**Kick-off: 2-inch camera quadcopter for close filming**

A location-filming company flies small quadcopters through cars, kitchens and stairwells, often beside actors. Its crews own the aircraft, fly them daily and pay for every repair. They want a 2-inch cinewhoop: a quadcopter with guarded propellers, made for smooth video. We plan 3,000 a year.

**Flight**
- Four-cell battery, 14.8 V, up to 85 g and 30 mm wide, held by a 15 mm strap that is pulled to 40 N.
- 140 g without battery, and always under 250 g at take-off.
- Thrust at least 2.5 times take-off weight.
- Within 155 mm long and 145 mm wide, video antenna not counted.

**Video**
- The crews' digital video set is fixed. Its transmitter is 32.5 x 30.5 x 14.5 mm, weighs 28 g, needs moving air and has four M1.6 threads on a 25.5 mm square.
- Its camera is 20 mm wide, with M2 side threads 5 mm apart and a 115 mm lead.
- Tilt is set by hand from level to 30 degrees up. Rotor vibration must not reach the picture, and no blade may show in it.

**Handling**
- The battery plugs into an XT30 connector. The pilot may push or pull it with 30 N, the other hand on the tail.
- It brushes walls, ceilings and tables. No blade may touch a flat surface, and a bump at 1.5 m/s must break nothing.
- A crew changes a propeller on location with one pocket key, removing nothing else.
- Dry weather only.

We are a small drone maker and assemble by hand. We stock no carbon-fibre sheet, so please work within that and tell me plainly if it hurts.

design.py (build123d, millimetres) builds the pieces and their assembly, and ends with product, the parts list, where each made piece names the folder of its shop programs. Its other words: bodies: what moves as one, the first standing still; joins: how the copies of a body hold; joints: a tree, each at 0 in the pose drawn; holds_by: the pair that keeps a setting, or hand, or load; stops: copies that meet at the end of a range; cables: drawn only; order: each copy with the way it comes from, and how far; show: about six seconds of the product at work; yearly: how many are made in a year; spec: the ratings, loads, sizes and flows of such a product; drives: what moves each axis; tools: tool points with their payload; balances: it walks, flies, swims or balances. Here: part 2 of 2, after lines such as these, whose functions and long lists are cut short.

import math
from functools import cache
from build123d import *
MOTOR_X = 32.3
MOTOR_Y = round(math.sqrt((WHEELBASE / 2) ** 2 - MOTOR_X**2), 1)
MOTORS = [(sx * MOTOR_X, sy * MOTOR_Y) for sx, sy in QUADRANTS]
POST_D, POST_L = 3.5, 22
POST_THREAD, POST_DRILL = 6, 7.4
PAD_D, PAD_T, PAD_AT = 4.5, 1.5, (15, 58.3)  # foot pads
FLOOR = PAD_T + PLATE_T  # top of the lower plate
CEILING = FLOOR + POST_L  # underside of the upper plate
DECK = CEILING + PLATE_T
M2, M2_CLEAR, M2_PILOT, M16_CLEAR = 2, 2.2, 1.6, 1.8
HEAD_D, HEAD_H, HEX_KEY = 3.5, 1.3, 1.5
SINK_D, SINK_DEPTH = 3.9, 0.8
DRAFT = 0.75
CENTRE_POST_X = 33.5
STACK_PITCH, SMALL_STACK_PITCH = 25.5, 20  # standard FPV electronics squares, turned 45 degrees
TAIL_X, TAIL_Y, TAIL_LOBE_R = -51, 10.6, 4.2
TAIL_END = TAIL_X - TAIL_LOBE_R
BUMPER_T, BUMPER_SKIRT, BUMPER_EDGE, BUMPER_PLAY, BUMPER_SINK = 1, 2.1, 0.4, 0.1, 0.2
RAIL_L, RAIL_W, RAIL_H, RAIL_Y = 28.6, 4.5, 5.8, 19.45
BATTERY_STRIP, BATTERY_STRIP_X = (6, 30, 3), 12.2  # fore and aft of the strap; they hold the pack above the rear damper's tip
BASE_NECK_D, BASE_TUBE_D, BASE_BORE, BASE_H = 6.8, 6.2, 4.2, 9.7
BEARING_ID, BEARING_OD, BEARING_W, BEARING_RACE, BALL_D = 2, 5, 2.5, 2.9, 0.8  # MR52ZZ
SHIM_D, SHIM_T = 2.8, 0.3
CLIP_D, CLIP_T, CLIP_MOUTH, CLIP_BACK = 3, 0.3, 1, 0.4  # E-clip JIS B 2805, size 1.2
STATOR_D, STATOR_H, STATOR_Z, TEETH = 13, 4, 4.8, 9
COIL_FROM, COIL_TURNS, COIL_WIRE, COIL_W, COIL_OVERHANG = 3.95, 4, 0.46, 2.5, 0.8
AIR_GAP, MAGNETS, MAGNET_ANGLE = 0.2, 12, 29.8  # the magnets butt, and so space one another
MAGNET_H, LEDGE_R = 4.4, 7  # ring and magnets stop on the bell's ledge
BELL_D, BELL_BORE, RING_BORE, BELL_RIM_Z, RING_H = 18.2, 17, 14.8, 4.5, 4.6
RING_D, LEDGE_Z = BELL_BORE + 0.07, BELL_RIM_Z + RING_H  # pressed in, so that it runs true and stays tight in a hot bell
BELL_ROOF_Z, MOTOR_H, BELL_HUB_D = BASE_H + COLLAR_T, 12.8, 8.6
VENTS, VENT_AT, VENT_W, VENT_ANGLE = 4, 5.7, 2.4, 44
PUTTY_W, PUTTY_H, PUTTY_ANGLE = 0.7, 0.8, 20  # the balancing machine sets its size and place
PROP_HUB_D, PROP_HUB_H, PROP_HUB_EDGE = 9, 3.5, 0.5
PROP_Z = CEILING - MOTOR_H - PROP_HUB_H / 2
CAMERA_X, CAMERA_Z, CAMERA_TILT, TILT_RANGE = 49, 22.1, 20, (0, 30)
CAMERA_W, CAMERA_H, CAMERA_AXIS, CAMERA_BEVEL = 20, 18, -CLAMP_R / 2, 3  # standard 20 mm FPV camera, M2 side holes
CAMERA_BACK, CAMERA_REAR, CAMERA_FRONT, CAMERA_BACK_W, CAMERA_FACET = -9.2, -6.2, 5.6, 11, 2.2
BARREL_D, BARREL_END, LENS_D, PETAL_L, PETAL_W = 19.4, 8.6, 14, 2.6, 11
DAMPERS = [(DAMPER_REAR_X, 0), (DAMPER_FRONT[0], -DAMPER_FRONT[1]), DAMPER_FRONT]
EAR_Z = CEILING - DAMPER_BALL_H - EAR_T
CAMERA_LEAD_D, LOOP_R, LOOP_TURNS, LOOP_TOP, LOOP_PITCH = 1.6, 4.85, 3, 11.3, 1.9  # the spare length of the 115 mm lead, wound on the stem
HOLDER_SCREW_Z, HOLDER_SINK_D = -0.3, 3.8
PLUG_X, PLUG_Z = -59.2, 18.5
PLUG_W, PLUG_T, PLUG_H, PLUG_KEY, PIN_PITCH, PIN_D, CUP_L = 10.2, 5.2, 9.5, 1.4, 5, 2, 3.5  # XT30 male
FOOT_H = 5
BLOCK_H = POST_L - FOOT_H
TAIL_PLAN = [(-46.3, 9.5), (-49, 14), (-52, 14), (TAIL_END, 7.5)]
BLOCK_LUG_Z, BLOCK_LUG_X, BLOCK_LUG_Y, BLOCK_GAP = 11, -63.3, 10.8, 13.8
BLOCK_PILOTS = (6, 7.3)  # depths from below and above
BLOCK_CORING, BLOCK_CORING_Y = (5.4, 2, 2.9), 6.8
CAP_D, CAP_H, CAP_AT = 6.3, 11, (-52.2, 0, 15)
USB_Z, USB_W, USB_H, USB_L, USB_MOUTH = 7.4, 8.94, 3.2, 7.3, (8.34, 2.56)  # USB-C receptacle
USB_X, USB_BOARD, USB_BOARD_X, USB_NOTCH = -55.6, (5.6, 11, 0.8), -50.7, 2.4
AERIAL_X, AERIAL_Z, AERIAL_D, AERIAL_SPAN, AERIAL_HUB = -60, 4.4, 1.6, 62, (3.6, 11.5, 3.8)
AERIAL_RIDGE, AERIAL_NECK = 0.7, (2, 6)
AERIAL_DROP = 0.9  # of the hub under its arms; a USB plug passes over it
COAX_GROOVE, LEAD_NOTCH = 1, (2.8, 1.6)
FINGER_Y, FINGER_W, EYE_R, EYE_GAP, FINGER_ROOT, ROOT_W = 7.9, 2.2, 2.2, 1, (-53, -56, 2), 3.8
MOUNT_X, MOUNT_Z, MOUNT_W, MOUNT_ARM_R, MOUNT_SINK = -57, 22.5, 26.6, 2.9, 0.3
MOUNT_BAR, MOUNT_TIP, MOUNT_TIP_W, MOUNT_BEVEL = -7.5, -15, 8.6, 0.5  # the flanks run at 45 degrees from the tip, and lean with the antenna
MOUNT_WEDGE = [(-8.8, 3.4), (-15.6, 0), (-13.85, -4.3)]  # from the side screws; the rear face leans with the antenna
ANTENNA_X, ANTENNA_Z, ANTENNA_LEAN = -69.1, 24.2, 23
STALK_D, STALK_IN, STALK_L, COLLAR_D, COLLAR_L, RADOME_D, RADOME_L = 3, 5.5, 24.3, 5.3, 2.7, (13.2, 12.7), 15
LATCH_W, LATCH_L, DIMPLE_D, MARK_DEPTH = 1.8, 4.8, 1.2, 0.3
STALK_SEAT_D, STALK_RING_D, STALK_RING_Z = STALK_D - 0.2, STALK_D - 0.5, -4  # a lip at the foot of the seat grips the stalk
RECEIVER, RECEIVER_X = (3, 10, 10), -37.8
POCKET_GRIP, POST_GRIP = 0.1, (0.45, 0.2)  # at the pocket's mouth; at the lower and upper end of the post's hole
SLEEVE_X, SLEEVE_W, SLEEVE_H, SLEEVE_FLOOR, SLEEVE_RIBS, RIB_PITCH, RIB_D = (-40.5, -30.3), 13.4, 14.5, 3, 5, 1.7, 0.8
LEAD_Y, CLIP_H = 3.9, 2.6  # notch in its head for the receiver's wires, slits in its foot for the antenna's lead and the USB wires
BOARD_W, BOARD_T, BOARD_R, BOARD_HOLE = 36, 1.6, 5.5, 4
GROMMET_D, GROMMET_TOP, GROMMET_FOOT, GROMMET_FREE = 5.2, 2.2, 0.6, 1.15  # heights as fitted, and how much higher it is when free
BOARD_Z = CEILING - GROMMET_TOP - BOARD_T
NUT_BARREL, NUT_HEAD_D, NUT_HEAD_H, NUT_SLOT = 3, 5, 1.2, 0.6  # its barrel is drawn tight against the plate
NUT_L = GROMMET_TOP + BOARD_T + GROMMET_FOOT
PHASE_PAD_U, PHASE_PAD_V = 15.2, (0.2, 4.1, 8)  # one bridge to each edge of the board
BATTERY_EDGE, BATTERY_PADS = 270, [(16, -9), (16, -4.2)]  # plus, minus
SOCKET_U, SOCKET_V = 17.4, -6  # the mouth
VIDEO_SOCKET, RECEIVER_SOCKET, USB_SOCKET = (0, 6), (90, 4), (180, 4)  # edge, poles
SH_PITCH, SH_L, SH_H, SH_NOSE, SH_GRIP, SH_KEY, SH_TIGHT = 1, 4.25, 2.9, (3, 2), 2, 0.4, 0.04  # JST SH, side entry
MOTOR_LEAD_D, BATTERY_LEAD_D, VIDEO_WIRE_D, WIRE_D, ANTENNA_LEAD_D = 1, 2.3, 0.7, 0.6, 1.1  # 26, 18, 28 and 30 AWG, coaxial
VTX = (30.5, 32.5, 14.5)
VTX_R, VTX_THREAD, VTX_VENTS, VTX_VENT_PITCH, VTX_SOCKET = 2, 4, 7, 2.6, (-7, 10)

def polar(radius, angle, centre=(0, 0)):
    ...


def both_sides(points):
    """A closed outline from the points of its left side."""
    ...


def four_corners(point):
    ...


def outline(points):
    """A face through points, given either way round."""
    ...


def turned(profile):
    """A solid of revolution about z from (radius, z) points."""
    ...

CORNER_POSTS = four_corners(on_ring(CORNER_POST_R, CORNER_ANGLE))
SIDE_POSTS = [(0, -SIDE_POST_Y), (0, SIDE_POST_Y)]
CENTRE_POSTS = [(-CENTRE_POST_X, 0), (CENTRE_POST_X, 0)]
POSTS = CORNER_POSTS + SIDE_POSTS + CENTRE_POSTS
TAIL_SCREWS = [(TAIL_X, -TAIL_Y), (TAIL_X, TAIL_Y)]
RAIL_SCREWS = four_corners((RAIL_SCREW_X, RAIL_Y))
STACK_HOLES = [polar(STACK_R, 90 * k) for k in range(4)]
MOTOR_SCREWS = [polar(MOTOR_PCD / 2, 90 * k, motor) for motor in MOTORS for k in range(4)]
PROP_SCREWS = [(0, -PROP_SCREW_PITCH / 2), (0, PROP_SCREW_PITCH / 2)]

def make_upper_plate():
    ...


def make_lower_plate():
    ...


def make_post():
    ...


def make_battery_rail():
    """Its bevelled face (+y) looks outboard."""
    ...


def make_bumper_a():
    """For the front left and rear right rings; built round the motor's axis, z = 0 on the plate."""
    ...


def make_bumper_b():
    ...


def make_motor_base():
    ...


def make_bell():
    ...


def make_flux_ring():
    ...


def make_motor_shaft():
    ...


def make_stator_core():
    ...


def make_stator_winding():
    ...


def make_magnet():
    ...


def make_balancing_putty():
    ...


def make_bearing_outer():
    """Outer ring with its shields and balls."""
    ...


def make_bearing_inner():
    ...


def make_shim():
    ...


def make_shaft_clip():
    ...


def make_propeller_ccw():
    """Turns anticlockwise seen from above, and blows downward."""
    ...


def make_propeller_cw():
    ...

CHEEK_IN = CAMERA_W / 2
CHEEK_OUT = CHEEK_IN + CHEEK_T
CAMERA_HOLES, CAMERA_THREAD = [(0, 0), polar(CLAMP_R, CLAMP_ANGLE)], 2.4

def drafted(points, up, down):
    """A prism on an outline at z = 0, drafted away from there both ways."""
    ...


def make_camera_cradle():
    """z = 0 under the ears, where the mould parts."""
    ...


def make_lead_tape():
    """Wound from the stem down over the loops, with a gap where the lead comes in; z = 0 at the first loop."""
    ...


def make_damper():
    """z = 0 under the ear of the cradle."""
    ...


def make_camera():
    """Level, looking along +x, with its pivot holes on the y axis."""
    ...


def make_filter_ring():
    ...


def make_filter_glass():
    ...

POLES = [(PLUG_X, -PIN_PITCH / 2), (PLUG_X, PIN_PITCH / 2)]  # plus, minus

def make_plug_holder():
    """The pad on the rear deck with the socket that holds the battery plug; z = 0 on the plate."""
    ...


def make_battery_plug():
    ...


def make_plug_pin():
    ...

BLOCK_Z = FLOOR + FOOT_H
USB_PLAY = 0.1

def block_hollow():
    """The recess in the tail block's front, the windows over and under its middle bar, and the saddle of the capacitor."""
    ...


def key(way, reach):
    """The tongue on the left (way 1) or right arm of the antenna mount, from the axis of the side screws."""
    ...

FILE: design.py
@cache
def make_tail_block():
    """Two columns tied by a floor and two bars, with lugs for the antenna mount; z = 0 on the tail foot."""
    with_lugs = [*TAIL_PLAN[:3], (-53.6, BLOCK_LUG_Y), (BLOCK_LUG_X, BLOCK_LUG_Y), (BLOCK_LUG_X, BLOCK_GAP / 2), (TAIL_END, BLOCK_GAP / 2)]
    hollow, grooves = block_hollow(), [key(way, 1) for way in (-1, 1)]
    with BuildPart() as block:
        extrude(Pos(Z=BLOCK_LUG_Z) * outline(both_sides(TAIL_PLAN)), amount=-BLOCK_LUG_Z, taper=DRAFT)
        extrude(Pos(Z=BLOCK_LUG_Z) * outline(both_sides(with_lugs)), amount=BLOCK_H - BLOCK_LUG_Z, taper=DRAFT)
        add(hollow, mode=Mode.SUBTRACT)
        with Locations((MOUNT_X, 0, MOUNT_Z - BLOCK_Z)):
            add(grooves, mode=Mode.SUBTRACT)
        with Locations((USB_X, 0, 0)):
            Box(USB_L + USB_PLAY, USB_W + 2 * USB_PLAY, USB_Z + USB_H - BLOCK_Z, align=(Align.MIN, Align.CENTER, Align.MIN), mode=Mode.SUBTRACT)
        with Locations((TAIL_X + 0.5, -BLOCK_CORING_Y), (TAIL_X + 0.5, BLOCK_CORING_Y)):
            Box(*BLOCK_CORING, align=(Align.CENTER, Align.CENTER, Align.MIN), mode=Mode.SUBTRACT)
        for z, depth in zip((0, BLOCK_H), BLOCK_PILOTS):
            with Locations(*[(x, y, z) for x, y in TAIL_SCREWS]):
                Cylinder(M2_PILOT / 2, 2 * depth, mode=Mode.SUBTRACT)
        with Locations(*TAIL_SCREWS):
            Cone(M2_PILOT / 2 - 0.05, M2_PILOT / 2 - 0.25, BLOCK_H, align=(Align.CENTER, Align.CENTER, Align.MIN), mode=Mode.SUBTRACT)
        with Locations(Pos(MOUNT_X, 0, MOUNT_Z - BLOCK_Z) * Rot(X=90)):
            Cylinder(M2_PILOT / 2, MOUNT_W, mode=Mode.SUBTRACT)
    return block.part


def finger():
    """A hook for one arm of the receiver's aerial, on y = 0."""
    eye, (inside, knee, low) = (AERIAL_X, AERIAL_Z - FLOOR), FINGER_ROOT
    with BuildPart() as hook:
        with BuildSketch(Plane.XZ):
            add(outline([(inside, low), (inside, FOOT_H), (knee, FOOT_H), polar(EYE_R - 0.02, 115, eye), eye, polar(EYE_R - 0.02, -50, eye), (knee, low)]))
            with Locations(eye):
                Circle(EYE_R)
                Circle(AERIAL_D / 2, mode=Mode.SUBTRACT)
                Rectangle(EYE_GAP, 2 * EYE_R, align=(Align.CENTER, Align.MAX), mode=Mode.SUBTRACT)
        extrude(amount=FINGER_W, both=True)
        with BuildSketch(Plane.XY.offset(eye[1] - EYE_R)):
            with Locations((AERIAL_X, 0)):
                Rectangle(30, FINGER_W + 0.1)
        extrude(amount=FOOT_H + EYE_R, taper=DRAFT, mode=Mode.INTERSECT)
    return hook.part


@cache
def make_tail_foot():
    """z = 0 on the lower plate."""
    hook, (length, width, thickness), (inside, knee, low) = finger(), USB_BOARD, FINGER_ROOT
    with BuildPart() as foot:
        extrude(outline(both_sides(TAIL_PLAN)), amount=FOOT_H, taper=DRAFT)
        with Locations((0, -FINGER_Y), (0, FINGER_Y)):
            add(hook)
        with BuildSketch(Plane.XY.offset(low)):  # the roots of the hooks
            with Locations(((inside + knee) / 2, -FINGER_Y), ((inside + knee) / 2, FINGER_Y)):
                Rectangle(inside - knee, ROOT_W)
        extrude(amount=FOOT_H - low, taper=DRAFT)
        with BuildSketch(Plane.XY.offset(FOOT_H)):
            with Locations((USB_BOARD_X, 0)):
                Rectangle(length + 3 * USB_PLAY, width + 3 * USB_PLAY)
        extrude(amount=USB_Z - thickness - BLOCK_Z, taper=DRAFT, mode=Mode.SUBTRACT)
        with BuildSketch(Plane.XY.offset(FOOT_H)):
            with Locations((USB_X, 0)):
                Rectangle(USB_L, USB_W + 2 * USB_PLAY)
            with Locations((TAIL_PLAN[0][0], 0)):
                Rectangle(length, USB_NOTCH)
        extrude(amount=USB_Z - BLOCK_Z, mode=Mode.SUBTRACT)
        with Locations((TAIL_X, 0)):  # channel for the aerial's lead
            Box(12, COAX_GROOVE, COAX_GROOVE, align=(Align.CENTER, Align.CENTER, Align.MIN), mode=Mode.SUBTRACT)
        with Locations(*TAIL_SCREWS):
            Hole(M2_CLEAR / 2, depth=2 * FOOT_H)
    return foot.part


ANTENNA_SEAT = Pos(ANTENNA_X - MOUNT_X, 0, ANTENNA_Z - MOUNT_Z) * Rot(Y=-ANTENNA_LEAN)


@cache
def make_antenna_mount():
    """A wedge on two arms; built round the axis of its side screws."""
    wide, tip, tongues = MOUNT_W / 2, MOUNT_WEDGE[1][0], [key(way, 0.5) for way in (-1, 1)]
    plan = drafted(both_sides([(tip - 1, wide), (MOUNT_ARM_R + 1, wide), (MOUNT_ARM_R + 1, BLOCK_LUG_Y), (MOUNT_BAR + 1, BLOCK_LUG_Y), (MOUNT_BAR, BLOCK_LUG_Y - 1)]), 5, 5)
    taper = [(MOUNT_TIP, MOUNT_TIP_W / 2), (MOUNT_TIP + wide, MOUNT_TIP_W / 2 + wide), (wide, MOUNT_TIP_W / 2 + wide)]
    flanks = Rot(Y=-ANTENNA_LEAN) * drafted(both_sides(taper), 8, 5)
    with BuildPart() as mount:
        with BuildSketch(Plane.XZ):
            add(outline([(0, MOUNT_ARM_R), (MOUNT_BAR + 2, MOUNT_ARM_R), *MOUNT_WEDGE, (MOUNT_BAR, -MOUNT_ARM_R), (0, -MOUNT_ARM_R)]))
            Circle(MOUNT_ARM_R)
        extrude(amount=MOUNT_W, both=True)
        add(plan, mode=Mode.INTERSECT)
        add(flanks, mode=Mode.INTERSECT)
        slope = mount.faces().sort_by_distance((tip + 3, 0, MOUNT_ARM_R))[0]
        chamfer([e for e in slope.edges() if abs(e.center().Y) > MOUNT_TIP_W / 2], MOUNT_BEVEL)
        add(tongues)
        with Locations(ANTENNA_SEAT):
            Cylinder(STALK_RING_D / 2, 20, mode=Mode.SUBTRACT)
            with Locations(Pos(Z=STALK_RING_Z)):
                Cylinder(STALK_SEAT_D / 2, 20, align=(Align.CENTER, Align.CENTER, Align.MIN), mode=Mode.SUBTRACT)
        with Locations(*[Pos(Y=way * wide) * Rot(X=-90 * way) for way in (-1, 1)]):
            CounterBoreHole(M2_CLEAR / 2, SINK_D / 2, MOUNT_SINK, depth=wide - BLOCK_LUG_Y + 1)
    return mount.part


SLEEVE_Z = CEILING - SLEEVE_H


@cache
def make_receiver_holder():
    """A ribbed sleeve on the rear centre post with a pocket for the receiver; z = 0 at its lower end."""
    back, front = SLEEVE_X
    with BuildPart() as sleeve:
        with BuildSketch():
            with Locations(((back + front) / 2, 0)):
                RectangleRounded(front - back, SLEEVE_W, 1)
        extrude(amount=SLEEVE_H, taper=DRAFT)
        with Locations(((back + front) / 2, 0)):
            with GridLocations(RIB_PITCH, SLEEVE_W - 0.3, SLEEVE_RIBS, 2):
                Cone(RIB_D / 2 + 0.2, RIB_D / 2, SLEEVE_H, align=(Align.CENTER, Align.CENTER, Align.MIN))
        with BuildSketch(Plane.XY.offset(SLEEVE_H)):
            with Locations((RECEIVER_X, 0)):
                Rectangle(RECEIVER[0] - POCKET_GRIP, RECEIVER[1] - POCKET_GRIP)
        extrude(amount=SLEEVE_FLOOR - SLEEVE_H, taper=DRAFT, mode=Mode.SUBTRACT)
        with Locations((RECEIVER_X, -LEAD_Y, SLEEVE_H)):  # for the receiver's wires
            Box(front - back, *LEAD_NOTCH, align=(Align.MIN, Align.CENTER, Align.MAX), mode=Mode.SUBTRACT)
        for y, width in ((LEAD_Y, ANTENNA_LEAD_D), (-LEAD_Y, WIRE_D)):
            with Locations((back, y)):
                Box(front - back, width, CLIP_H, align=(Align.MIN, Align.CENTER, Align.MIN), mode=Mode.SUBTRACT)
        with Locations((RECEIVER_X, 0)):  # for the aerial's lead
            Hole(1, depth=2 * SLEEVE_H)
        with Locations(CENTRE_POSTS[0]):
            Cone(*[(POST_D - grip) / 2 for grip in POST_GRIP], SLEEVE_H, align=(Align.CENTER, Align.CENTER, Align.MIN), mode=Mode.SUBTRACT)
    return sleeve.part


# ================================================================ electronics
@cache
def make_control_board():
    with BuildPart() as board:
        with BuildSketch():
            RectangleRounded(BOARD_W, BOARD_W, BOARD_R)
            with GridLocations(STACK_PITCH, STACK_PITCH, 2, 2):
                Circle(BOARD_HOLE / 2, mode=Mode.SUBTRACT)
        extrude(amount=BOARD_T)
    return board.part


@cache
def make_grommet():
    """At its free height."""
    bore, neck, rim, foot, top = NUT_BARREL / 2, BOARD_HOLE / 2, GROMMET_D / 2, GROMMET_FOOT * GROMMET_FREE, BOARD_T + GROMMET_TOP * GROMMET_FREE
    return turned([(bore, -foot), (rim - 0.3, -foot), (rim, 0), (neck, 0), (neck, BOARD_T), (rim, BOARD_T), (rim, top), (bore, top)])


def plug_nose(poles, oversize=0):
    """The keyed nose of an SH plug, behind a socket's mouth at x = 0."""
    with BuildPart() as nose:
        with BuildSketch(Plane.YZ) as section:
            with Locations((0, SH_H / 2)):
                Rectangle((poles + 1) * SH_PITCH + oversize, SH_NOSE[1] + oversize)
            chamfer(section.vertices().group_by(Axis.Y)[-1], SH_KEY)
        extrude(amount=-SH_NOSE[0])
    return nose.part


@cache
def make_socket(poles):
    mouth = plug_nose(poles)
    with BuildPart() as socket:
        Box(SH_L, (poles + 2) * SH_PITCH, SH_H, align=(Align.MAX, Align.CENTER, Align.MIN))
        add(mouth, mode=Mode.SUBTRACT)
    return socket.part


@cache
def make_wire_plug(poles):
    nose = plug_nose(poles, SH_TIGHT)
    with BuildPart() as plug:
        add(nose)
        chamfer(plug.faces().sort_by(Axis.X)[0].edges(), 0.3)
        with Locations(Pos(Z=SH_H / 2)):
            Box(SH_GRIP, (poles + 2) * SH_PITCH, SH_H - 0.2, align=(Align.MIN, Align.CENTER, Align.CENTER))
    return plug.part


@cache
def make_video_transmitter():
    """Its vented sides (-y and +y) face the front right and rear left rotors."""
    (width, depth, height), mouth = VTX, plug_nose(VIDEO_SOCKET[1])
    with BuildPart() as case:
        with BuildSketch():
            RectangleRounded(width, depth, VTX_R)
        extrude(amount=height)
        chamfer(case.edges().group_by(Axis.Z)[-1] + case.edges().group_by(Axis.Z)[0], 0.6)
        for way in (-1, 1):
            with BuildSketch(Plane.XZ.offset(way * depth / 2)):
                with Locations((0, height - 6)):
                    with GridLocations(VTX_VENT_PITCH, 0, VTX_VENTS, 1):
                        SlotOverall(4.6, 1, rotation=-48)
                with Locations((0, height / 2)):
                    with GridLocations(23, 0, 2, 1):
                        Rectangle(0.3, height - 2)
                with Locations((0, height)):
                    Trapezoid(22, 5, 60, rotation=180)
            extrude(amount=-way * 0.8, mode=Mode.SUBTRACT)
        with BuildSketch(Plane.YZ.offset(-width / 2)):  # USB-C and card slot
            with Locations((-6, 5)):
                SlotOverall(*USB_MOUTH)
            with Locations((6, 5)):
                Rectangle(11.5, 1.2)
        extrude(amount=4, mode=Mode.SUBTRACT)
        with Locations((width / 2, *VTX_SOCKET)):
            add(mouth, mode=Mode.SUBTRACT)
        with GridLocations(STACK_PITCH, STACK_PITCH, 2, 2):
            Cylinder(0.8, VTX_THREAD, align=(Align.CENTER, Align.CENTER, Align.MIN), mode=Mode.SUBTRACT)
    return case.part


@cache
def make_video_antenna():
    head, (foot, crown) = STALK_L + COLLAR_L, [d / 2 for d in RADOME_D]
    with BuildPart() as antenna:
        with Locations(Pos(Z=head)):
            Cone(foot, crown, RADOME_L, align=(Align.CENTER, Align.CENTER, Align.MIN))
        fillet(antenna.edges().sort_by(Axis.Z)[-1], 1.2)
        chamfer(antenna.edges().sort_by(Axis.Z)[0], 0.4)
        for way in (-1, 1):  # latch marks of the cap
            with BuildSketch(Plane.YZ.offset(way * (crown - MARK_DEPTH))):
                with Locations((0, head + RADOME_L)):
                    SlotOverall(2 * LATCH_L, LATCH_W, rotation=90)
            extrude(amount=way, mode=Mode.SUBTRACT)
        with Locations(Pos(Z=head + RADOME_L)):
            Hole(DIMPLE_D / 2, depth=MARK_DEPTH)
        with Locations(Pos(Z=STALK_L)):
            Cylinder(COLLAR_D / 2, COLLAR_L, align=(Align.CENTER, Align.CENTER, Align.MIN))
        with Locations(Pos(Z=-STALK_IN)):
            Cylinder(STALK_D / 2, STALK_IN + STALK_L, align=(Align.CENTER, Align.CENTER, Align.MIN))
    return antenna.part


@cache
def make_receiver():
    with BuildPart() as receiver:
        Box(*RECEIVER, align=(Align.CENTER, Align.CENTER, Align.MIN))
        fillet(receiver.edges().filter_by(Axis.Z), 0.6)
    return receiver.part


@cache
def make_receiver_aerial():
    x, y, z = (size / 2 for size in AERIAL_HUB)
    with BuildPart() as aerial:
        with BuildSketch(Plane.XY.offset(-AERIAL_DROP)):
            add(outline([(x, y), (AERIAL_RIDGE - x, y), (-x, 0), (AERIAL_RIDGE - x, -y), (x, -y)]))
            with Locations((x, 0)):
                Rectangle(*AERIAL_NECK, align=(Align.MIN, Align.CENTER))
        extrude(amount=z, both=True)
        Cylinder(AERIAL_D / 2, AERIAL_SPAN, rotation=(90, 0, 0))
    return aerial.part


@cache
def make_usb_board():
    """The mouth of its socket at x = 0, the board's top at z = 0."""
    with BuildPart() as usb:
        with BuildSketch(Plane.YZ):
            with Locations((0, USB_H / 2)):
                RectangleRounded(USB_W, USB_H, 1.3)
        extrude(amount=USB_L)
        with BuildSketch(Plane.YZ):
            with Locations((0, USB_H / 2)):
                RectangleRounded(*USB_MOUTH, 1)
                Rectangle(6.7, 0.7, mode=Mode.SUBTRACT)
        extrude(amount=6.2, mode=Mode.SUBTRACT)
        with Locations((USB_BOARD_X - USB_X, 0, 0)):
            Box(*USB_BOARD, align=(Align.CENTER, Align.CENTER, Align.MAX))
    return usb.part


@cache
def make_capacitor():
    with BuildPart() as can:
        Cylinder(CAP_D / 2, CAP_H, align=(Align.CENTER, Align.CENTER, Align.MIN))
        fillet(can.edges().filter_by(GeomType.CIRCLE), 0.4)
    return can.part


# ================================================================ fasteners and pads
@cache
def make_button_screw(length):
    with BuildPart() as screw:
        with BuildSketch(Plane.XZ):
            with BuildLine():
                Polyline((1, HEAD_H), (0, HEAD_H), (0, -length), (M2 / 2 - 0.2, -length), (M2 / 2, 0.2 - length), (M2 / 2, 0), (HEAD_D / 2, 0), (HEAD_D / 2, 0.25))
                RadiusArc((HEAD_D / 2, 0.25), (1, HEAD_H), -1.6)
            make_face()
        revolve(axis=Axis.Z)
        with BuildSketch(Plane.XY.offset(HEAD_H)):
            RegularPolygon(HEX_KEY / 2, 6, major_radius=False)
        extrude(amount=-0.85, mode=Mode.SUBTRACT)
    return screw.part


@cache
def make_propeller_screw():
    with BuildPart() as screw:
        Cylinder(1.9, 2, align=(Align.CENTER, Align.CENTER, Align.MIN))
        chamfer(screw.edges().sort_by(Axis.Z)[-1], 0.15)
        Cylinder(M2 / 2, 6, align=(Align.CENTER, Align.CENTER, Align.MAX))
        with BuildSketch(Plane.XY.offset(2)):
            RegularPolygon(HEX_KEY / 2, 6, major_radius=False)
        extrude(amount=-1.1, mode=Mode.SUBTRACT)
    return screw.part


@cache
def make_transmitter_screw():
    with BuildPart() as screw:
        Cylinder(1.6, 1.3, align=(Align.CENTER, Align.CENTER, Align.MIN))
        fillet(screw.edges().sort_by(Axis.Z)[-1], 0.6)
        Cylinder(0.8, 5, align=(Align.CENTER, Align.CENTER, Align.MAX))
        with BuildSketch(Plane.XY.offset(1.3)):
            Rectangle(1.7, 0.4)
            Rectangle(0.4, 1.7)
        extrude(amount=-0.7, mode=Mode.SUBTRACT)
    return screw.part


@cache
def make_board_nut():
    """A sleeve nut; z = 0 on its head, where the grommet sits."""
    with BuildPart() as nut:
        Cylinder(NUT_BARREL / 2, NUT_L, align=(Align.CENTER, Align.CENTER, Align.MIN))
        chamfer(nut.edges().sort_by(Axis.Z)[-1], 0.1)
        Cylinder(NUT_HEAD_D / 2, NUT_HEAD_H, align=(Align.CENTER, Align.CENTER, Align.MAX))
        Hole(M2 / 2, depth=2 * NUT_L)
        with Locations(Pos(Z=-NUT_HEAD_H)):
            Box(NUT_HEAD_D, NUT_SLOT, NUT_SLOT, align=(Align.CENTER, Align.CENTER, Align.MIN), mode=Mode.SUBTRACT)
    return nut.part


@cache
def make_battery_strip():
    with BuildPart() as strip:
        Box(*BATTERY_STRIP, align=(Align.CENTER, Align.CENTER, Align.MIN))
    return strip.part


@cache
def make_foot_pad():
    with BuildPart() as pad:
        with BuildSketch():
            Circle(PAD_D / 2)
        extrude(amount=PAD_T)
    return pad.part


# ================================================================ places
UPSIDE_DOWN = Rot(X=180)
MOTOR_PLACES = [Pos(x, y, CEILING) * UPSIDE_DOWN for x, y in MOTORS]
CAMERA_PLACE = Pos(CAMERA_X, 0, CAMERA_Z) * Rot(Y=-CAMERA_TILT)
FILTER_PLACE = CAMERA_PLACE * Pos(BARREL_END, 0, CAMERA_AXIS) * Rot(Y=90)
BOARD_PLACE = Pos(Z=BOARD_Z + BOARD_T) * Rot(Z=45) * UPSIDE_DOWN
VTX_PLACE = Pos(Z=FLOOR) * Rot(Z=45)
MOUNT_PLACE = Pos(MOUNT_X, 0, MOUNT_Z)

BEARING_ZS = (0, BASE_H - BEARING_W)
CAP_PLACE = Pos(CAP_AT) * Rot(Y=90)
VIDEO_PLACE, RECEIVER_PLACE, USB_PLACE = (BOARD_PLACE * Rot(Z=edge) * Pos(SOCKET_U, SOCKET_V, BOARD_T) for edge, _ in (VIDEO_SOCKET, RECEIVER_SOCKET, USB_SOCKET))
VTX_SOCKET_PLACE = VTX_PLACE * Pos(VTX[0] / 2, *VTX_SOCKET)

if __name__ == "__main__":
    assembly = Compound(children=[
        Pos(Z=CEILING) * make_upper_plate(),  # Upper plate-1
        Pos(Z=PAD_T) * make_lower_plate(),  # Lower plate-1
        *[Pos(x, y, FLOOR) * make_post() for x, y in POSTS],  # Post
        *[Pos(*MOTORS[k], DECK) * Rot(Z=turn) * make_bumper_a() for k, turn in ((0, 180), (3, 0))],  # Bumper A
        *[Pos(*MOTORS[k], DECK) * Rot(Z=turn) * make_bumper_b() for k, turn in ((1, 0), (2, 180))],  # Bumper B
        *[Rot(Z=turn) * Pos(0, RAIL_Y, DECK) * make_battery_rail() for turn in (180, 0)],  # Battery rail
        *[Pos(x, 0, DECK) * make_battery_strip() for x in (-BATTERY_STRIP_X, BATTERY_STRIP_X)],  # Battery strip
        *[place * make_motor_base() for place in MOTOR_PLACES],  # Motor base
        *[place * Pos(Z=STATOR_Z) * make_stator_core() for place in MOTOR_PLACES],  # Stator core
        *[place * Pos(Z=STATOR_Z) * make_stator_winding() for place in MOTOR_PLACES],  # Stator winding
        *[place * Pos(Z=z) * make_bearing_outer() for place in MOTOR_PLACES for z in BEARING_ZS],  # Bearing outer ring
        *[place * Pos(Z=z) * make_bearing_inner() for place in MOTOR_PLACES for z in BEARING_ZS],  # Bearing inner ring
        *[place * make_bell() for place in MOTOR_PLACES],  # Bell
        *[place * Pos(Z=BELL_RIM_Z) * make_flux_ring() for place in MOTOR_PLACES],  # Flux ring
        *[place * Pos(Z=LEDGE_Z - MAGNET_H) * Rot(Z=360 / MAGNETS * k) * make_magnet() for place in MOTOR_PLACES for k in range(MAGNETS)],  # Magnet
        *[place * make_motor_shaft() for place in MOTOR_PLACES],  # Motor shaft
        *[place * Pos(Z=BELL_ROOF_Z - PUTTY_H) * Rot(Z=180 / VENTS) * make_balancing_putty() for place in MOTOR_PLACES],  # Balancing putty
        *[place * Pos(Z=-SHIM_T) * make_shim() for place in MOTOR_PLACES],  # Shim
        *[place * Pos(Z=-SHIM_T - CLIP_T) * make_shaft_clip() for place in MOTOR_PLACES],  # Shaft clip
        *[Pos(*MOTORS[k], PROP_Z) * make_propeller_cw() for k in (0, 3)],  # Propeller CW
        *[Pos(*MOTORS[k], PROP_Z) * make_propeller_ccw() for k in (1, 2)],  # Propeller CCW
        *[place * Pos(x, y, MOTOR_H + PROP_HUB_H) * make_propeller_screw() for place in MOTOR_PLACES for x, y in PROP_SCREWS],  # Propeller screw
        *[Pos(x, y, DECK - SINK_DEPTH) * make_button_screw(4) for x, y in MOTOR_SCREWS],  # Motor screw
        *[Pos(x, y, DECK + BUMPER_T - BUMPER_SINK) * make_button_screw(8) for x, y in CORNER_POSTS],  # Bumper screw
        *[Pos(x, y, DECK - SINK_DEPTH) * make_button_screw(6) for x, y in SIDE_POSTS],  # Post screw
        *[Pos(x, y, DECK) * make_button_screw(6) for x, y in CENTRE_POSTS],  # Post screw
        *[Pos(x, y, PAD_T) * UPSIDE_DOWN * make_button_screw(6) for x, y in POSTS],  # Post screw
        *[Pos(x, y, CEILING) * UPSIDE_DOWN * make_button_screw(5) for x, y in RAIL_SCREWS],  # Rail screw
        Pos(Z=EAR_Z) * make_camera_cradle(),  # Camera cradle-1
        *[Pos(x, y, EAR_Z) * make_damper() for x, y in DAMPERS],  # Damper
        CAMERA_PLACE * make_camera(),  # Camera-1
        FILTER_PLACE * make_filter_ring(),  # Filter ring-1
        FILTER_PLACE * make_filter_glass(),  # Filter glass-1
        *[CAMERA_PLACE * Pos(x, way * CHEEK_OUT, z) * Rot(X=-90 * way) * make_button_screw(4) for x, z in CAMERA_HOLES for way in (-1, 1)],  # Camera screw
        Pos(CENTRE_POST_X, 0, LOOP_TOP) * make_lead_tape(),  # Lead tape-1
        Pos(Z=DECK) * make_plug_holder(),  # Plug holder-1
        Pos(PLUG_X, 0, PLUG_Z) * make_battery_plug(),  # Battery plug-1
        *[Pos(x, y, PLUG_Z) * make_plug_pin() for x, y in POLES],  # Plug pin
        Pos(Z=BLOCK_Z) * make_tail_block(),  # Tail block-1
        Pos(Z=FLOOR) * make_tail_foot(),  # Tail foot-1
        MOUNT_PLACE * make_antenna_mount(),  # Antenna mount-1
        MOUNT_PLACE * ANTENNA_SEAT * make_video_antenna(),  # Video antenna-1
        *[Pos(x, y, DECK + HOLDER_SCREW_Z) * make_button_screw(8) for x, y in TAIL_SCREWS],  # Tail top screw
        *[Pos(x, y, PAD_T) * UPSIDE_DOWN * make_button_screw(12) for x, y in TAIL_SCREWS],  # Tail bottom screw
        *[MOUNT_PLACE * Pos(Y=way * (MOUNT_W / 2 - MOUNT_SINK)) * Rot(X=-90 * way) * make_button_screw(6) for way in (-1, 1)],  # Mount screw
        CAP_PLACE * make_capacitor(),  # Capacitor-1
        Pos(USB_X, 0, USB_Z) * make_usb_board(),  # USB board-1
        Pos(AERIAL_X, 0, AERIAL_Z) * make_receiver_aerial(),  # Receiver aerial-1
        Pos(Z=SLEEVE_Z) * make_receiver_holder(),  # Receiver holder-1
        Pos(RECEIVER_X, 0, SLEEVE_Z + SLEEVE_FLOOR) * make_receiver(),  # Receiver-1
        BOARD_PLACE * make_control_board(),  # Control board-1
        VIDEO_PLACE * make_socket(VIDEO_SOCKET[1]),  # Six-pole socket-1
        *[place * make_socket(USB_SOCKET[1]) for place in (RECEIVER_PLACE, USB_PLACE)],  # Four-pole socket
        *[place * make_wire_plug(VIDEO_SOCKET[1]) for place in (VIDEO_PLACE, VTX_SOCKET_PLACE)],  # Six-pole plug
        *[place * make_wire_plug(USB_SOCKET[1]) for place in (RECEIVER_PLACE, USB_PLACE)],  # Four-pole plug
        *[Pos(x, y, BOARD_Z) * make_grommet() for x, y in STACK_HOLES],  # Grommet
        *[Pos(x, y, DECK) * make_button_screw(6) for x, y in STACK_HOLES],  # Board screw
        *[Pos(x, y, CEILING - NUT_L) * make_board_nut() for x, y in STACK_HOLES],  # Board nut
        VTX_PLACE * make_video_transmitter(),  # Video transmitter-1
        *[Pos(x, y, PAD_T) * UPSIDE_DOWN * make_transmitter_screw() for x, y in STACK_HOLES],  # Transmitter screw
        *[Pos(x, y, 0) * make_foot_pad() for x, y in four_corners(PAD_AT)],  # Foot pad
    ])


# ================================================================ product
def names(piece, *numbers):
    return [f"{piece}-{n}" for n in numbers]


def every(piece, count):
    return names(piece, *range(1, count + 1))


def thread(start, end, d=M2, pitch=0.4, male=False):
    return {"male": male, "d": d, "pitch": pitch, "from": list(start), "to": list(end)}


def button_screw(length, forming=False, finish="stainless steel"):
    """Screws in metal carry a dry nylon locking patch; those in plastic hold by the thread that they form."""
    name = f"thread-forming button head screw M2x{length}" if forming else f"button head socket screw M2x{length} with nylon patch"
    return {"bought": name, "material": "stainless steel 304", "finish": finish,
            "threads": [thread((0, 0, 0), (0, 0, -length), pitch=-0.4 if forming else 0.4, male=True)]}


def made(folder, material, finish):
    return {"folder": folder, "material": material, "finish": finish}


def bought(name, finish, grams, **more):
    return {"bought": name, "finish": finish, "grams": grams, **more}


def put(copies, way=None, travel=30):
    step = {"put": [copies] if isinstance(copies, str) else copies}
    return {**step, "from": list(way), "travel": travel} if way else step


def formed(copy, how):
    return {"put": [copy], "in_place": how}


UP, DOWN, LEFT, RIGHT, FORWARD, BACKWARD = (0, 0, 1), (0, 0, -1), (0, 1, 0), (0, -1, 0), (1, 0, 0), (-1, 0, 0)
ROTORS = (1, 2, 3, 4)
PROPELLERS = {1: "Propeller CW-1", 2: "Propeller CCW-1", 3: "Propeller CCW-2", 4: "Propeller CW-2"}
SPIN = {1: -1, 2: 1, 3: 1, 4: -1}
LOOK = (math.cos(math.radians(CAMERA_TILT)), 0, math.sin(math.radians(CAMERA_TILT)))
LEAN = (-math.sin(math.radians(ANTENNA_LEAN)), 0, math.cos(math.radians(ANTENNA_LEAN)))


def magnets(n):
    return names("Magnet", *range(MAGNETS * (n - 1) + 1, MAGNETS * n + 1))


def rotor(n):
    pair = (2 * n - 1, 2 * n)
    return [f"Bell-{n}", f"Flux ring-{n}", f"Motor shaft-{n}", f"Balancing putty-{n}", f"Shim-{n}", f"Shaft clip-{n}", PROPELLERS[n], *magnets(n),
            *names("Bearing inner ring", *pair), *names("Propeller screw", *pair)]


def motor_joins(n):
    return [[f"Stator core-{n}", f"Motor base-{n}", "glue"], [f"Flux ring-{n}", f"Bell-{n}", "press"], [f"Motor shaft-{n}", f"Bell-{n}", "press"],
            [f"Shaft clip-{n}", f"Motor shaft-{n}", "snap"], [f"Balancing putty-{n}", f"Bell-{n}", "glue"],
            *[[ring, f"Motor base-{n}", "press"] for ring in names("Bearing outer ring", 2 * n - 1, 2 * n)],
            *[[magnet, f"Flux ring-{n}", "glue"] for magnet in magnets(n)]]


def motor_steps(n):
    upper, lower = 2 * n - 1, 2 * n
    return {"group": f"motor {n}", "steps": [
        put(f"Motor base-{n}"),
        put([f"Bearing outer ring-{upper}", f"Bearing inner ring-{upper}"], UP, 8),
        put([f"Bearing outer ring-{lower}", f"Bearing inner ring-{lower}"], DOWN, 8),
        put([f"Stator core-{n}", f"Stator winding-{n}"], DOWN, 12),
        {"group": f"bell {n}", "steps": [
            put(f"Bell-{n}"), put(f"Motor shaft-{n}", UP, 16), put(f"Flux ring-{n}", UP, 10),
            put(magnets(n)[::2], UP, 10), put(magnets(n)[1::2], UP, 10),  # north poles, then south poles
            # Once the glue has set, the bell is spun on a balancing machine and trimmed with putty to 0.004 g mm (ISO 21940, G6.3).
            formed(f"Balancing putty-{n}", "poured")]},
        put(f"@bell {n}", DOWN, 16),
        put(f"Shim-{n}", UP, 5),
        put(f"Shaft clip-{n}", (-1, 0, 0), 10)]}


def cable(d, finish, *stations):
    """stations: (point, direction) on the frame, or (point, direction, body)."""
    return {"d": d, "finish": finish, "through": [[s[2] if len(s) > 2 else "frame", [round(v, 2) for v in s[0]], [round(v, 2) for v in s[1]]] for s in stations]}


def by_edge(turn, point, direction):
    """A station given along (u) and across (v) the way from the board's middle to one of its edges, as the board's face sees it."""
    spin = lambda u, v, z: (*polar(math.hypot(u, v), 45 - turn - math.degrees(math.atan2(v, u))), z)
    return spin(*point), spin(*direction)


RED, BLACK = "#c0281e plastic", "black rubber"
EDGE_OF = {4: 0, 2: 90, 1: 180, 3: 270}  # the board edge that faces each rotor
MOTOR_U, MOTOR_V = (MOTOR_X + MOTOR_Y) / math.sqrt(2), (MOTOR_Y - MOTOR_X) / math.sqrt(2)


def motor_leads(n):
    """Three leads from the coils, under the inner spoke, to the bridge's pads."""
    turn, axis = EDGE_OF[n], MOTOR_V * (-1 if n in (1, 4) else 1)
    return [cable(MOTOR_LEAD_D, BLACK, *[by_edge(turn, *station) for station in (
        ((MOTOR_U - 5, axis + side, CEILING - STATOR_Z + COIL_OVERHANG + 0.4), (-1, 0, 0.4)),
        ((MOTOR_U - 14, axis + side, CEILING - 0.6), BACKWARD),
        ((MOTOR_U - 18, axis + side, CEILING - 0.6), BACKWARD),
        ((20, (axis + side) * 0.2 + pad * 0.8, BOARD_Z - 0.3), (-1, (pad - axis - side) / 11, -0.25)),
        ((PHASE_PAD_U, pad, BOARD_Z - MOTOR_LEAD_D / 2), BACKWARD))]) for side, pad in zip((-1.1, 0, 1.1), PHASE_PAD_V)]


def heading(place, way):
    """A direction of a placed piece."""
    return tuple((place * Pos(way)).position - place.position)


def harness(d, poles, *stations):
    """Wires side by side. stations: (middle, direction, step from wire to wire)."""
    return [cable(d, BLACK, *[(Vector(middle) + Vector(step) * (k - (poles - 1) / 2), way) for middle, way, step in stations]) for k in range(poles)]


def abreast(middle, way, pitch, twist=0):
    """A station where the first wire lies on the left, or with a quarter turn of twist at the bottom."""
    across = Vector(way).cross(Vector(UP)).normalized() * pitch
    return middle, way, across.rotate(Axis((0, 0, 0), way), -twist)


def at_plug(place, way):
    return (place * Pos(SH_GRIP, 0, SH_H / 2)).position, heading(place, way), heading(place, (0, SH_PITCH, 0))


def through_holder(y, z):
    return [((x, y, z), FORWARD) for x in SLEEVE_X]


def battery_lead(way):
    """From a solder cup, past the capacitor and along the right (way -1) or left side of the receiver holder."""
    return [((PLUG_X + 1.3, way * PIN_PITCH / 2, CUP_Z), (1, way * 0.3, 0)), ((-46.3, way * 6, 15.4), (1, way * 0.35, -0.05)),
            ((-39.5, way * 8.3, 15.3), (1, way * 0.15, 0)), ((-32.5, way * 8.5, 15.8), (1, 0, 0.13))]


def camera_loops():
    """Stations an eighth of a turn apart, down the stem of the cradle."""
    return [((*polar(LOOP_R, 90 + 45 * k, CENTRE_POSTS[1]), LOOP_TOP - LOOP_PITCH * k / 8), (*polar(1, 180 + 45 * k), -LOOP_PITCH / (2 * math.pi * LOOP_R)))
            for k in range(8 * LOOP_TURNS + 1)]


CUP_Z = PLUG_Z - CUP_L + 1
PLUS_PAD, MINUS_PAD = (by_edge(BATTERY_EDGE, (*pad, BOARD_Z - BATTERY_LEAD_D / 2), (-1, 1, 0)) for pad in BATTERY_PADS)
CAMERA_LEAD = (CAMERA_PLACE * Pos(CAMERA_BACK, LOOP_R, CAMERA_AXIS - 3.8)).position
ANTENNA_LEAD = (MOUNT_PLACE * ANTENNA_SEAT * Pos(Z=-STALK_IN)).position
RECEIVER_TOP, CLIP_Z, UNDER_DECK = SLEEVE_Z + SLEEVE_FLOOR + RECEIVER[2] + WIRE_D / 2, SLEEVE_Z + CLIP_H / 2, CEILING - WIRE_D / 2 - 0.1
CABLES = [
    *[lead for n in ROTORS for lead in motor_leads(n)],
    cable(BATTERY_LEAD_D, RED, *battery_lead(-1), ((-27.5, -6.45, 16.8), (1, 1, 0.32)), ((-25.2, -1.8, 18.3), (0.15, 1, 0.27)), ((-22.8, 2.9, 19.8), (1, 1, 0.35)), PLUS_PAD),
    cable(BATTERY_LEAD_D, BLACK, *battery_lead(1), ((-23, 8.4, 18.8), (1, 0, 0.4)), MINUS_PAD),
    # The capacitor's legs are sleeved.
    *[cable(0.7, finish, ((CAP_AT[0], way * 1.25, CAP_AT[2]), BACKWARD), ((PLUG_X + 0.6, way * 1.35, PLUG_Z - CUP_L), BACKWARD)) for way, finish in ((-1, RED), (1, BLACK))],
    # A bow of 22 mm from plug to plug
    *harness(VIDEO_WIRE_D, VIDEO_SOCKET[1], at_plug(VIDEO_PLACE, FORWARD),
             abreast(*by_edge(VIDEO_SOCKET[0], (24.8, 0.5, 17.5), (0, 1, -0.3)), VIDEO_WIRE_D + 0.2, -30), at_plug(VTX_SOCKET_PLACE, BACKWARD)),
    # Under the deck, over the back of the board and round its edge
    *harness(WIRE_D, RECEIVER_SOCKET[1],
             *[abreast(middle, way, WIRE_D + 0.05) for middle, way in (
                 ((RECEIVER_X, -LEAD_Y, RECEIVER_TOP), FORWARD), ((SLEEVE_X[1], -LEAD_Y, RECEIVER_TOP), FORWARD), ((-20, -8.5, UNDER_DECK), (1, -0.7, 0)),
                 ((-7, -13.9, UNDER_DECK), FORWARD), ((4, -13.9, UNDER_DECK), FORWARD), by_edge(RECEIVER_SOCKET[0], (15, -1.6, UNDER_DECK), (0, -1, 0)))],
             *[((RECEIVER_PLACE * Pos(SH_GRIP + x, 0, SH_H / 2 - z)).position, heading(RECEIVER_PLACE, way), heading(RECEIVER_PLACE, (0, SH_PITCH, 0)))
               for x, z, way in ((0, 6 * WIRE_D, FORWARD), (3 * WIRE_D, 3 * WIRE_D, UP), (0, 0, BACKWARD))]),
    # Through the notch of the tail foot, and on edge through the slit of the receiver holder
    *harness(WIRE_D, USB_SOCKET[1], *[abreast((x, 0, USB_Z + WIRE_D / 2), FORWARD, WIRE_D, 180) for x in (USB_X + USB_L, TAIL_PLAN[0][0] - 0.4)],
             abreast((-43.8, -2, 9.9), (0.7, -1, 1.15), WIRE_D + 0.05, 135), *[abreast(*station, WIRE_D + 0.05, 90) for station in through_holder(-LEAD_Y, CLIP_Z)],
             *[abreast(*by_edge(USB_SOCKET[0], middle, way), WIRE_D + 0.2, 180) for middle, way in (((22.6, 7, 16), (0.1, -1, 0.5)), ((23.5, -1.9, 19.7), (0, -1, 0.2)))],
             at_plug(USB_PLACE, BACKWARD)),
    # All 115 mm of the camera's lead: a free length for tilt and dampers, then taped loops, 3.7 mm from the blade tips
    cable(CAMERA_LEAD_D, BLACK, (CAMERA_LEAD, [-v for v in LOOK], "camera"), *camera_loops(), ((28, 4.3, 5.8), (-1, -0.2, 0.15)),
          by_edge(0, (VTX[0] / 2, 13, 8.5), (-1, -0.4, 0.4))),
    cable(ANTENNA_LEAD_D, BLACK, (ANTENNA_LEAD, [-v for v in LEAN]), (ANTENNA_LEAD - Vector(LEAN) * 3.8, [-v for v in LEAN]), ((-62, 0.5, 13.4), (1, 0.3, 0)),
          ((-53, LEAD_Y, 13.4), FORWARD), ((-47, LEAD_Y, 13.4), FORWARD), *through_holder(LEAD_Y, CLIP_Z), by_edge(270, (VTX[1] / 2, -12, 13), (-1, 0.6, 0))),
    cable(0.8, BLACK, ((RECEIVER_X, 0, SLEEVE_Z + SLEEVE_FLOOR), DOWN), ((RECEIVER_X, 0, SLEEVE_Z - 1), DOWN), ((-45, 0, FLOOR + 0.5), BACKWARD),
          ((AERIAL_X + AERIAL_HUB[0] / 2 + AERIAL_NECK[0], 0, FLOOR + 0.5), BACKWARD)),
]

CARBON = "phenolic laminate"
TEAL = "#3cbfb2 plastic"
STATOR = "wound stator 1304, 9 teeth, 6000 KV, 8 A peak"
PROPELLER = "four-blade propeller 2 x 2.2 inch, T-mount"
BEARING = "ball bearing MR52ZZ 2x5x2.5"
XT30 = "XT30U male plug, 30 A peak"
FILTER = "push-on UV filter for the O3 camera"
BUMPERS = every("Bumper A", 2) + every("Bumper B", 2)
SOCKETS = ["Six-pole socket-1", *every("Four-pole socket", 2)]
PLUGS = [("Six-pole plug-1", SOCKETS[0], VIDEO_PLACE), ("Six-pole plug-2", "Video transmitter-1", VTX_SOCKET_PLACE),
         ("Four-pole plug-1", SOCKETS[1], RECEIVER_PLACE), ("Four-pole plug-2", SOCKETS[2], USB_PLACE)]

product = {
    "name": "Huma20 HD 2-inch cinewhoop quadcopter",
    "yearly": 3000,
    "pieces": {
        "Upper plate": made("upper_plate", CARBON, "#3a3a3d plastic"),
        "Lower plate": made("lower_plate", CARBON, "#2b2b2e plastic"),
        "Post": {**made("post", "aluminium 7075-T6", "black anodised"),
                 "threads": [thread((0, 0, 0), (0, 0, POST_THREAD)), thread((0, 0, POST_L), (0, 0, POST_L - POST_THREAD))]},
        "Bumper A": made("bumper_a", "TPU", TEAL),
        "Bumper B": made("bumper_b", "TPU", TEAL),
        "Battery rail": made("battery_rail", "aluminium 6061-T6", "black anodised"),
        "Motor base": made("motor_base", "aluminium 7075-T6", "black anodised"),
        "Bell": made("bell", "aluminium 7075-T6", "black anodised"),
        "Flux ring": made("flux_ring", "mild steel S235", "nickel"),
        "Motor shaft": made("motor_shaft", "stainless steel 420", "stainless steel"),
        "Camera cradle": made("camera_cradle", "PA6-GF30", "black plastic"),
        "Damper": made("damper", "silicone", "black rubber"),
        "Plug holder": made("plug_holder", "PA6-GF30", "#303033 plastic"),
        "Tail block": made("tail_block", "PA6", "black plastic"),
        "Tail foot": made("tail_foot", "TPU", TEAL),
        "Antenna mount": made("antenna_mount", "TPU", "#303033 plastic"),
        "Receiver holder": made("receiver_holder", "TPU", "black plastic"),
        "Control board": made("control_board", "FR4", "black plastic"),
        # A stock size and a wearing part, balanced and overspeed-tested by its maker
        "Propeller CW": bought(f"{PROPELLER}, clockwise", "smoked plastic", 0.7, material="PC"),
        "Propeller CCW": bought(f"{PROPELLER}, anticlockwise", "smoked plastic", 0.7, material="PC"),
        "Stator core": bought(STATOR, "#2f7d4a paint", 1.7, material="electrical steel M270-35A"),
        "Stator winding": bought(STATOR, "copper", 1.1, material="copper"),
        "Magnet": bought("neodymium arc magnet N52H 3.8x0.7x4.4", "nickel", 0.08),
        "Balancing putty": bought("epoxy resin balancing putty", "#3c78c8 plastic", 0.004, material="resin"),
        "Bearing outer ring": bought(BEARING, "steel", 0.13, material="bearing steel 100Cr6"),
        "Bearing inner ring": bought(BEARING, "steel", 0.06, material="bearing steel 100Cr6"),
        "Shim": bought("brass shim washer 2x2.8x0.3", "brass", 0.007, material="brass C260"),
        "Shaft clip": bought("E-clip 1.2 to JIS B 2805, for a 2 mm shaft", "steel", 0.01, material="spring steel", flexible=True),
        # The transmitter's sockets and the depth of the camera's holes are placed by estimate
        "Camera": bought("DJI O3 camera, 20 mm", "#262628 plastic", 8.3,
                         threads=[thread((x, way * CHEEK_IN, z), (x, way * (CHEEK_IN - CAMERA_THREAD), z)) for x, z in CAMERA_HOLES for way in (-1, 1)]),
        "Filter ring": bought(FILTER, "black anodised", 0.4),
        "Filter glass": bought(FILTER, "smoked glass", 0.2, material="glass"),
        "Video transmitter": bought("DJI O3 air unit, 7.4 to 26.4 V", "#2a2a2c paint", 28,
                                    threads=[thread((x, y, 0), (x, y, VTX_THREAD), 1.6, 0.35) for x, y in four_corners((STACK_PITCH / 2,) * 2)]),
        "Video antenna": bought("5.8 GHz dual-polarised antenna with coaxial leads", "#303033 plastic", 3),
        "Receiver": bought("ELRS 2.4 GHz nano receiver, 5 V, sleeved", "black plastic", 0.7),
        "Receiver aerial": bought("2.4 GHz T aerial with coaxial lead", "black plastic", 0.7),
        "USB board": bought("USB-C extension board", "steel", 1),
        "Battery plug": bought(XT30, "black plastic", 0.4, material="PA6"),
        "Plug pin": bought(XT30, "gold", 0.3, material="brass C360"),
        "Capacitor": bought("low-ESR electrolytic capacitor 220 uF 25 V, 6.3x11", "black plastic", 0.6),
        "Six-pole socket": bought("SH 1.0 side-entry socket, 6 poles", "black plastic", 0.1, material="PA6"),
        "Four-pole socket": bought("SH 1.0 side-entry socket, 4 poles", "black plastic", 0.07, material="PA6"),
        "Six-pole plug": bought("SH 1.0 crimp plug, 6 poles", "black plastic", 0.06, material="PA6"),
        "Four-pole plug": bought("SH 1.0 crimp plug, 4 poles", "black plastic", 0.04, material="PA6"),
        "Lead tape": bought("band of cloth harness tape 9 mm", "black rubber", 0.06, material="fabric"),
        "Grommet": bought("silicone board grommet 3x4", "black rubber", 0.06, material="silicone"),
        "Foot pad": bought("self-adhesive rubber foot pad 4.5x1.5", "black rubber", 0.03, material="rubber"),
        "Battery strip": bought("self-adhesive silicone strip 6x30x3", "black rubber", 0.6, material="silicone"),
        "Board nut": bought("slotted sleeve nut M2, barrel 3 x 4.4", "nickel", 0.3, material="brass C360", threads=[thread((0, 0, -NUT_HEAD_H), (0, 0, NUT_L))]),
        # Driven dry to 0.04 N m: liquid thread locker would crack the polycarbonate.
        "Propeller screw": {**button_screw(6, finish="blackened steel"), "bought": "socket head cap screw M2x6 with nylon patch"},
        "Transmitter screw": {"bought": "pan head screw M1.6x5 with nylon patch", "material": "stainless steel 304", "finish": "blackened steel",
                              "threads": [thread((0, 0, 0), (0, 0, -5), 1.6, 0.35, male=True)]},
        "Motor screw": button_screw(4),
        "Rail screw": button_screw(5),
        "Camera screw": button_screw(4, finish="blackened steel"),
        "Post screw": button_screw(6),
        "Bumper screw": button_screw(8),
        "Board screw": button_screw(6),
        "Mount screw": button_screw(6, forming=True),
        "Tail top screw": button_screw(8, forming=True, finish="blackened steel"),
        "Tail bottom screw": button_screw(12, forming=True),
    },
    "bodies": {"frame": ["Upper plate-1"], **{f"rotor {n}": rotor(n) for n in ROTORS},
               "camera": ["Camera-1", "Filter ring-1", "Filter glass-1", *every("Camera screw", 4)]},
    "joins": [
        *[join for n in ROTORS for join in motor_joins(n)],
        *[[damper, holder, "snap"] for damper in every("Damper", 3) for holder in ("Upper plate-1", "Camera cradle-1")],
        *[[grommet, "Control board-1", "snap"] for grommet in every("Grommet", 4)],
        *[[pad, "Lower plate-1", "glue"] for pad in every("Foot pad", 4)],
        *[[strip, "Upper plate-1", "glue"] for strip in every("Battery strip", 2)],
        *[[bumper, "Upper plate-1", "snap"] for bumper in BUMPERS],
        *[[socket, "Control board-1", "solder"] for socket in SOCKETS],
        *[[plug, socket, "press"] for plug, socket, _ in PLUGS],
        ["Lead tape-1", "Camera cradle-1", "tie"],
        ["Filter ring-1", "Camera-1", "press"],
        ["Battery plug-1", "Plug holder-1", "glue"],
        ["Capacitor-1", "Tail block-1", "glue"],
        ["Video antenna-1", "Antenna mount-1", "press"],
        ["Receiver aerial-1", "Tail foot-1", "snap"],
        ["Receiver holder-1", "Post-7", "press"],
        ["Receiver-1", "Receiver holder-1", "press"],
    ],
    "joints": [
        *[{"name": f"rotor {n}", "type": "hinge", "on": "frame", "moves": f"rotor {n}", "at": [*MOTORS[n - 1], CEILING - STATOR_Z], "axis": [0, 0, 1]} for n in ROTORS],
        {"name": "camera tilt", "type": "hinge", "on": "frame", "moves": "camera", "at": [CAMERA_X, 0, CAMERA_Z], "axis": [0, -1, 0],
         "range": [angle - CAMERA_TILT for angle in TILT_RANGE], "holds_by": ["Camera screw-3", "Camera cradle-1"]},
    ],
    "stops": [{"joint": "camera tilt", "at": angle - CAMERA_TILT, "between": ["Camera screw-3", "Camera cradle-1"]} for angle in TILT_RANGE],
    # 1.6 mN m an ampere: 5 A lasting, 8 A peak. In still air the propeller takes the peak at 45,000 rpm and lifts 1.7 N; 60,000 rpm is reached in fast flight.
    "drives": [{"joint": f"rotor {n}", "by": [f"Stator core-{n}", f"Flux ring-{n}"], "rated": 0.008, "peak": 0.013, "speed": 360000} for n in ROTORS],
    "tools": [{"on": "Upper plate-1", "at": [0, 0, DECK + BATTERY_STRIP[2] + 13], "payload_kg": 0.085}],  # the flight battery, strapped between the rails
    "balances": True,
    # Supply: 4S battery, 14.8 V (16.8 V full), 23 A peak, through the XT30 and two 18 AWG leads to J1 of the control board, with 220 uF across the plug.
    #   Current limit: U1 reads a 0.5 milliohm shunt in the minus lead through U11, and cuts the duty above 23 A; a controller that loses the back EMF stops its rotor.
    #   Battery rail, 22 A peak: four bridges of six MOSFETs, each run by its own controller (U5 to U8); three leads from J2 to J5 to each stator, 8 A peak at 66% duty.
    #   9 V, 1.5 A from U9: the video transmitter (0.9 A), on the six-wire harness (J6); it feeds the camera and the antenna through their coaxial cables.
    #   5 V, 0.5 A from U10: U3, and through a diode U4 and the receiver (J7, four wires); on the bench the USB board (J8, four wires) feeds these two through a second diode.
    #   3.3 V, 0.1 A from U3: the four motor controllers, which are so never live without the battery.
    #   3.3 V, 0.2 A from U4: processor U1, gyro U2 and current amplifier U11.
    #   No brakes, encoders, fuse or stop button: each controller compares the back EMF with a star point, the radio disarms, and pulling the plug isolates.
    "cables": CABLES,

    "order": [
        put("Upper plate-1"),
        *[step for n in ROTORS for step in (motor_steps(n), put(f"@motor {n}", DOWN))],
        put(every("Motor screw", 16), UP),
        {"group": "board", "steps": [put("Control board-1"), put(SOCKETS, DOWN, 8), put(every("Grommet", 4), UP, 8), put(every("Board nut", 4), DOWN, 8)]},
        put("@board", DOWN), put(every("Board screw", 4), UP),
        put(every("Battery rail", 2), UP), put(every("Rail screw", 4), DOWN), put(every("Battery strip", 2), UP, 10),
        {"group": "camera", "steps": [
            put("Camera cradle-1"), put("Camera-1", (1, 0, 0)), put(names("Camera screw", 1, 3), RIGHT, 15), put(names("Camera screw", 2, 4), LEFT, 15),
            put(["Filter ring-1", "Filter glass-1"], LOOK, 10), put(every("Damper", 3), UP, 12)]},
        put("@camera", DOWN),
        put(BUMPERS, UP, 10),
        {"group": "receiver", "steps": [put("Post-7"), put("Receiver holder-1", UP), put("Receiver-1", UP, 15)]},
        put("@receiver", DOWN), put(names("Post", 1, 2, 3, 4, 5, 6, 8), DOWN),
        put(every("Bumper screw", 4), UP), put(every("Post screw", 4), UP),
        {"group": "plug", "steps": [put("Plug holder-1"), put(["Battery plug-1", *every("Plug pin", 2)], UP, 20)]},
        put("@plug", UP),
        {"group": "tail", "steps": [put("Tail block-1"), put("Capacitor-1", FORWARD, 20)]},
        put("@tail", DOWN), put(every("Tail top screw", 2), UP),
        put("Antenna mount-1", (-1, 0, 0), 20), put("Mount screw-1", RIGHT, 10), put("Mount screw-2", LEFT, 10), put("Video antenna-1", LEAN, 15),
        {"group": "foot", "steps": [put("Tail foot-1"), put("USB board-1", UP, 10), put("Receiver aerial-1", DOWN, 10)]},
        put("@foot", DOWN, 20),
        # Every lead is plugged in and stowed while the cage is open; the propellers go in last, through the lower rings.
        # The video and USB bundles are each laced with waxed thread to the inner spoke above them.
        put("Video transmitter-1", DOWN), *[put(plug, heading(place, FORWARD), 5) for plug, _, place in PLUGS], formed("Lead tape-1", "wound"),
        put("Lower plate-1", DOWN), put(every("Transmitter screw", 4), DOWN), put(names("Post screw", *range(5, 13)), DOWN), put(every("Tail bottom screw", 2), DOWN),
        put(list(PROPELLERS.values()), DOWN, 20), put(every("Propeller screw", 8), DOWN, 20),
        put(every("Foot pad", 4), DOWN, 10),
    ],
    "show": [
        {"move": {"camera tilt": TILT_RANGE[0] - CAMERA_TILT}, "seconds": 0.8},
        {"move": {"camera tilt": TILT_RANGE[1] - CAMERA_TILT}, "seconds": 0.8},
        {"move": {"camera tilt": 0, **{f"rotor {n}": 360 * SPIN[n] for n in ROTORS}}, "seconds": 1.4},
        {"move": {f"rotor {n}": 2520 * SPIN[n] for n in ROTORS}, "seconds": 3, "steady": True},
    ],
    "spec": {"grams": 140, "volts": 14.8, "loads": [
        *[{"on": "Battery plug-1", "newtons": 30, "way": list(way)} for way in (UP, DOWN)],  # unplugging and plugging in, with the other hand on the tail
        {"on": "Battery rail-1", "newtons": 40, "way": list(UP)},  # either rail with the strap drawn tight, which the deck under the battery takes back
        *[{"on": PROPELLERS[n], "newtons": 2, "way": list(UP)} for n in (1, 2)]]},  # full thrust, rear and front; the left side is their mirror image
}
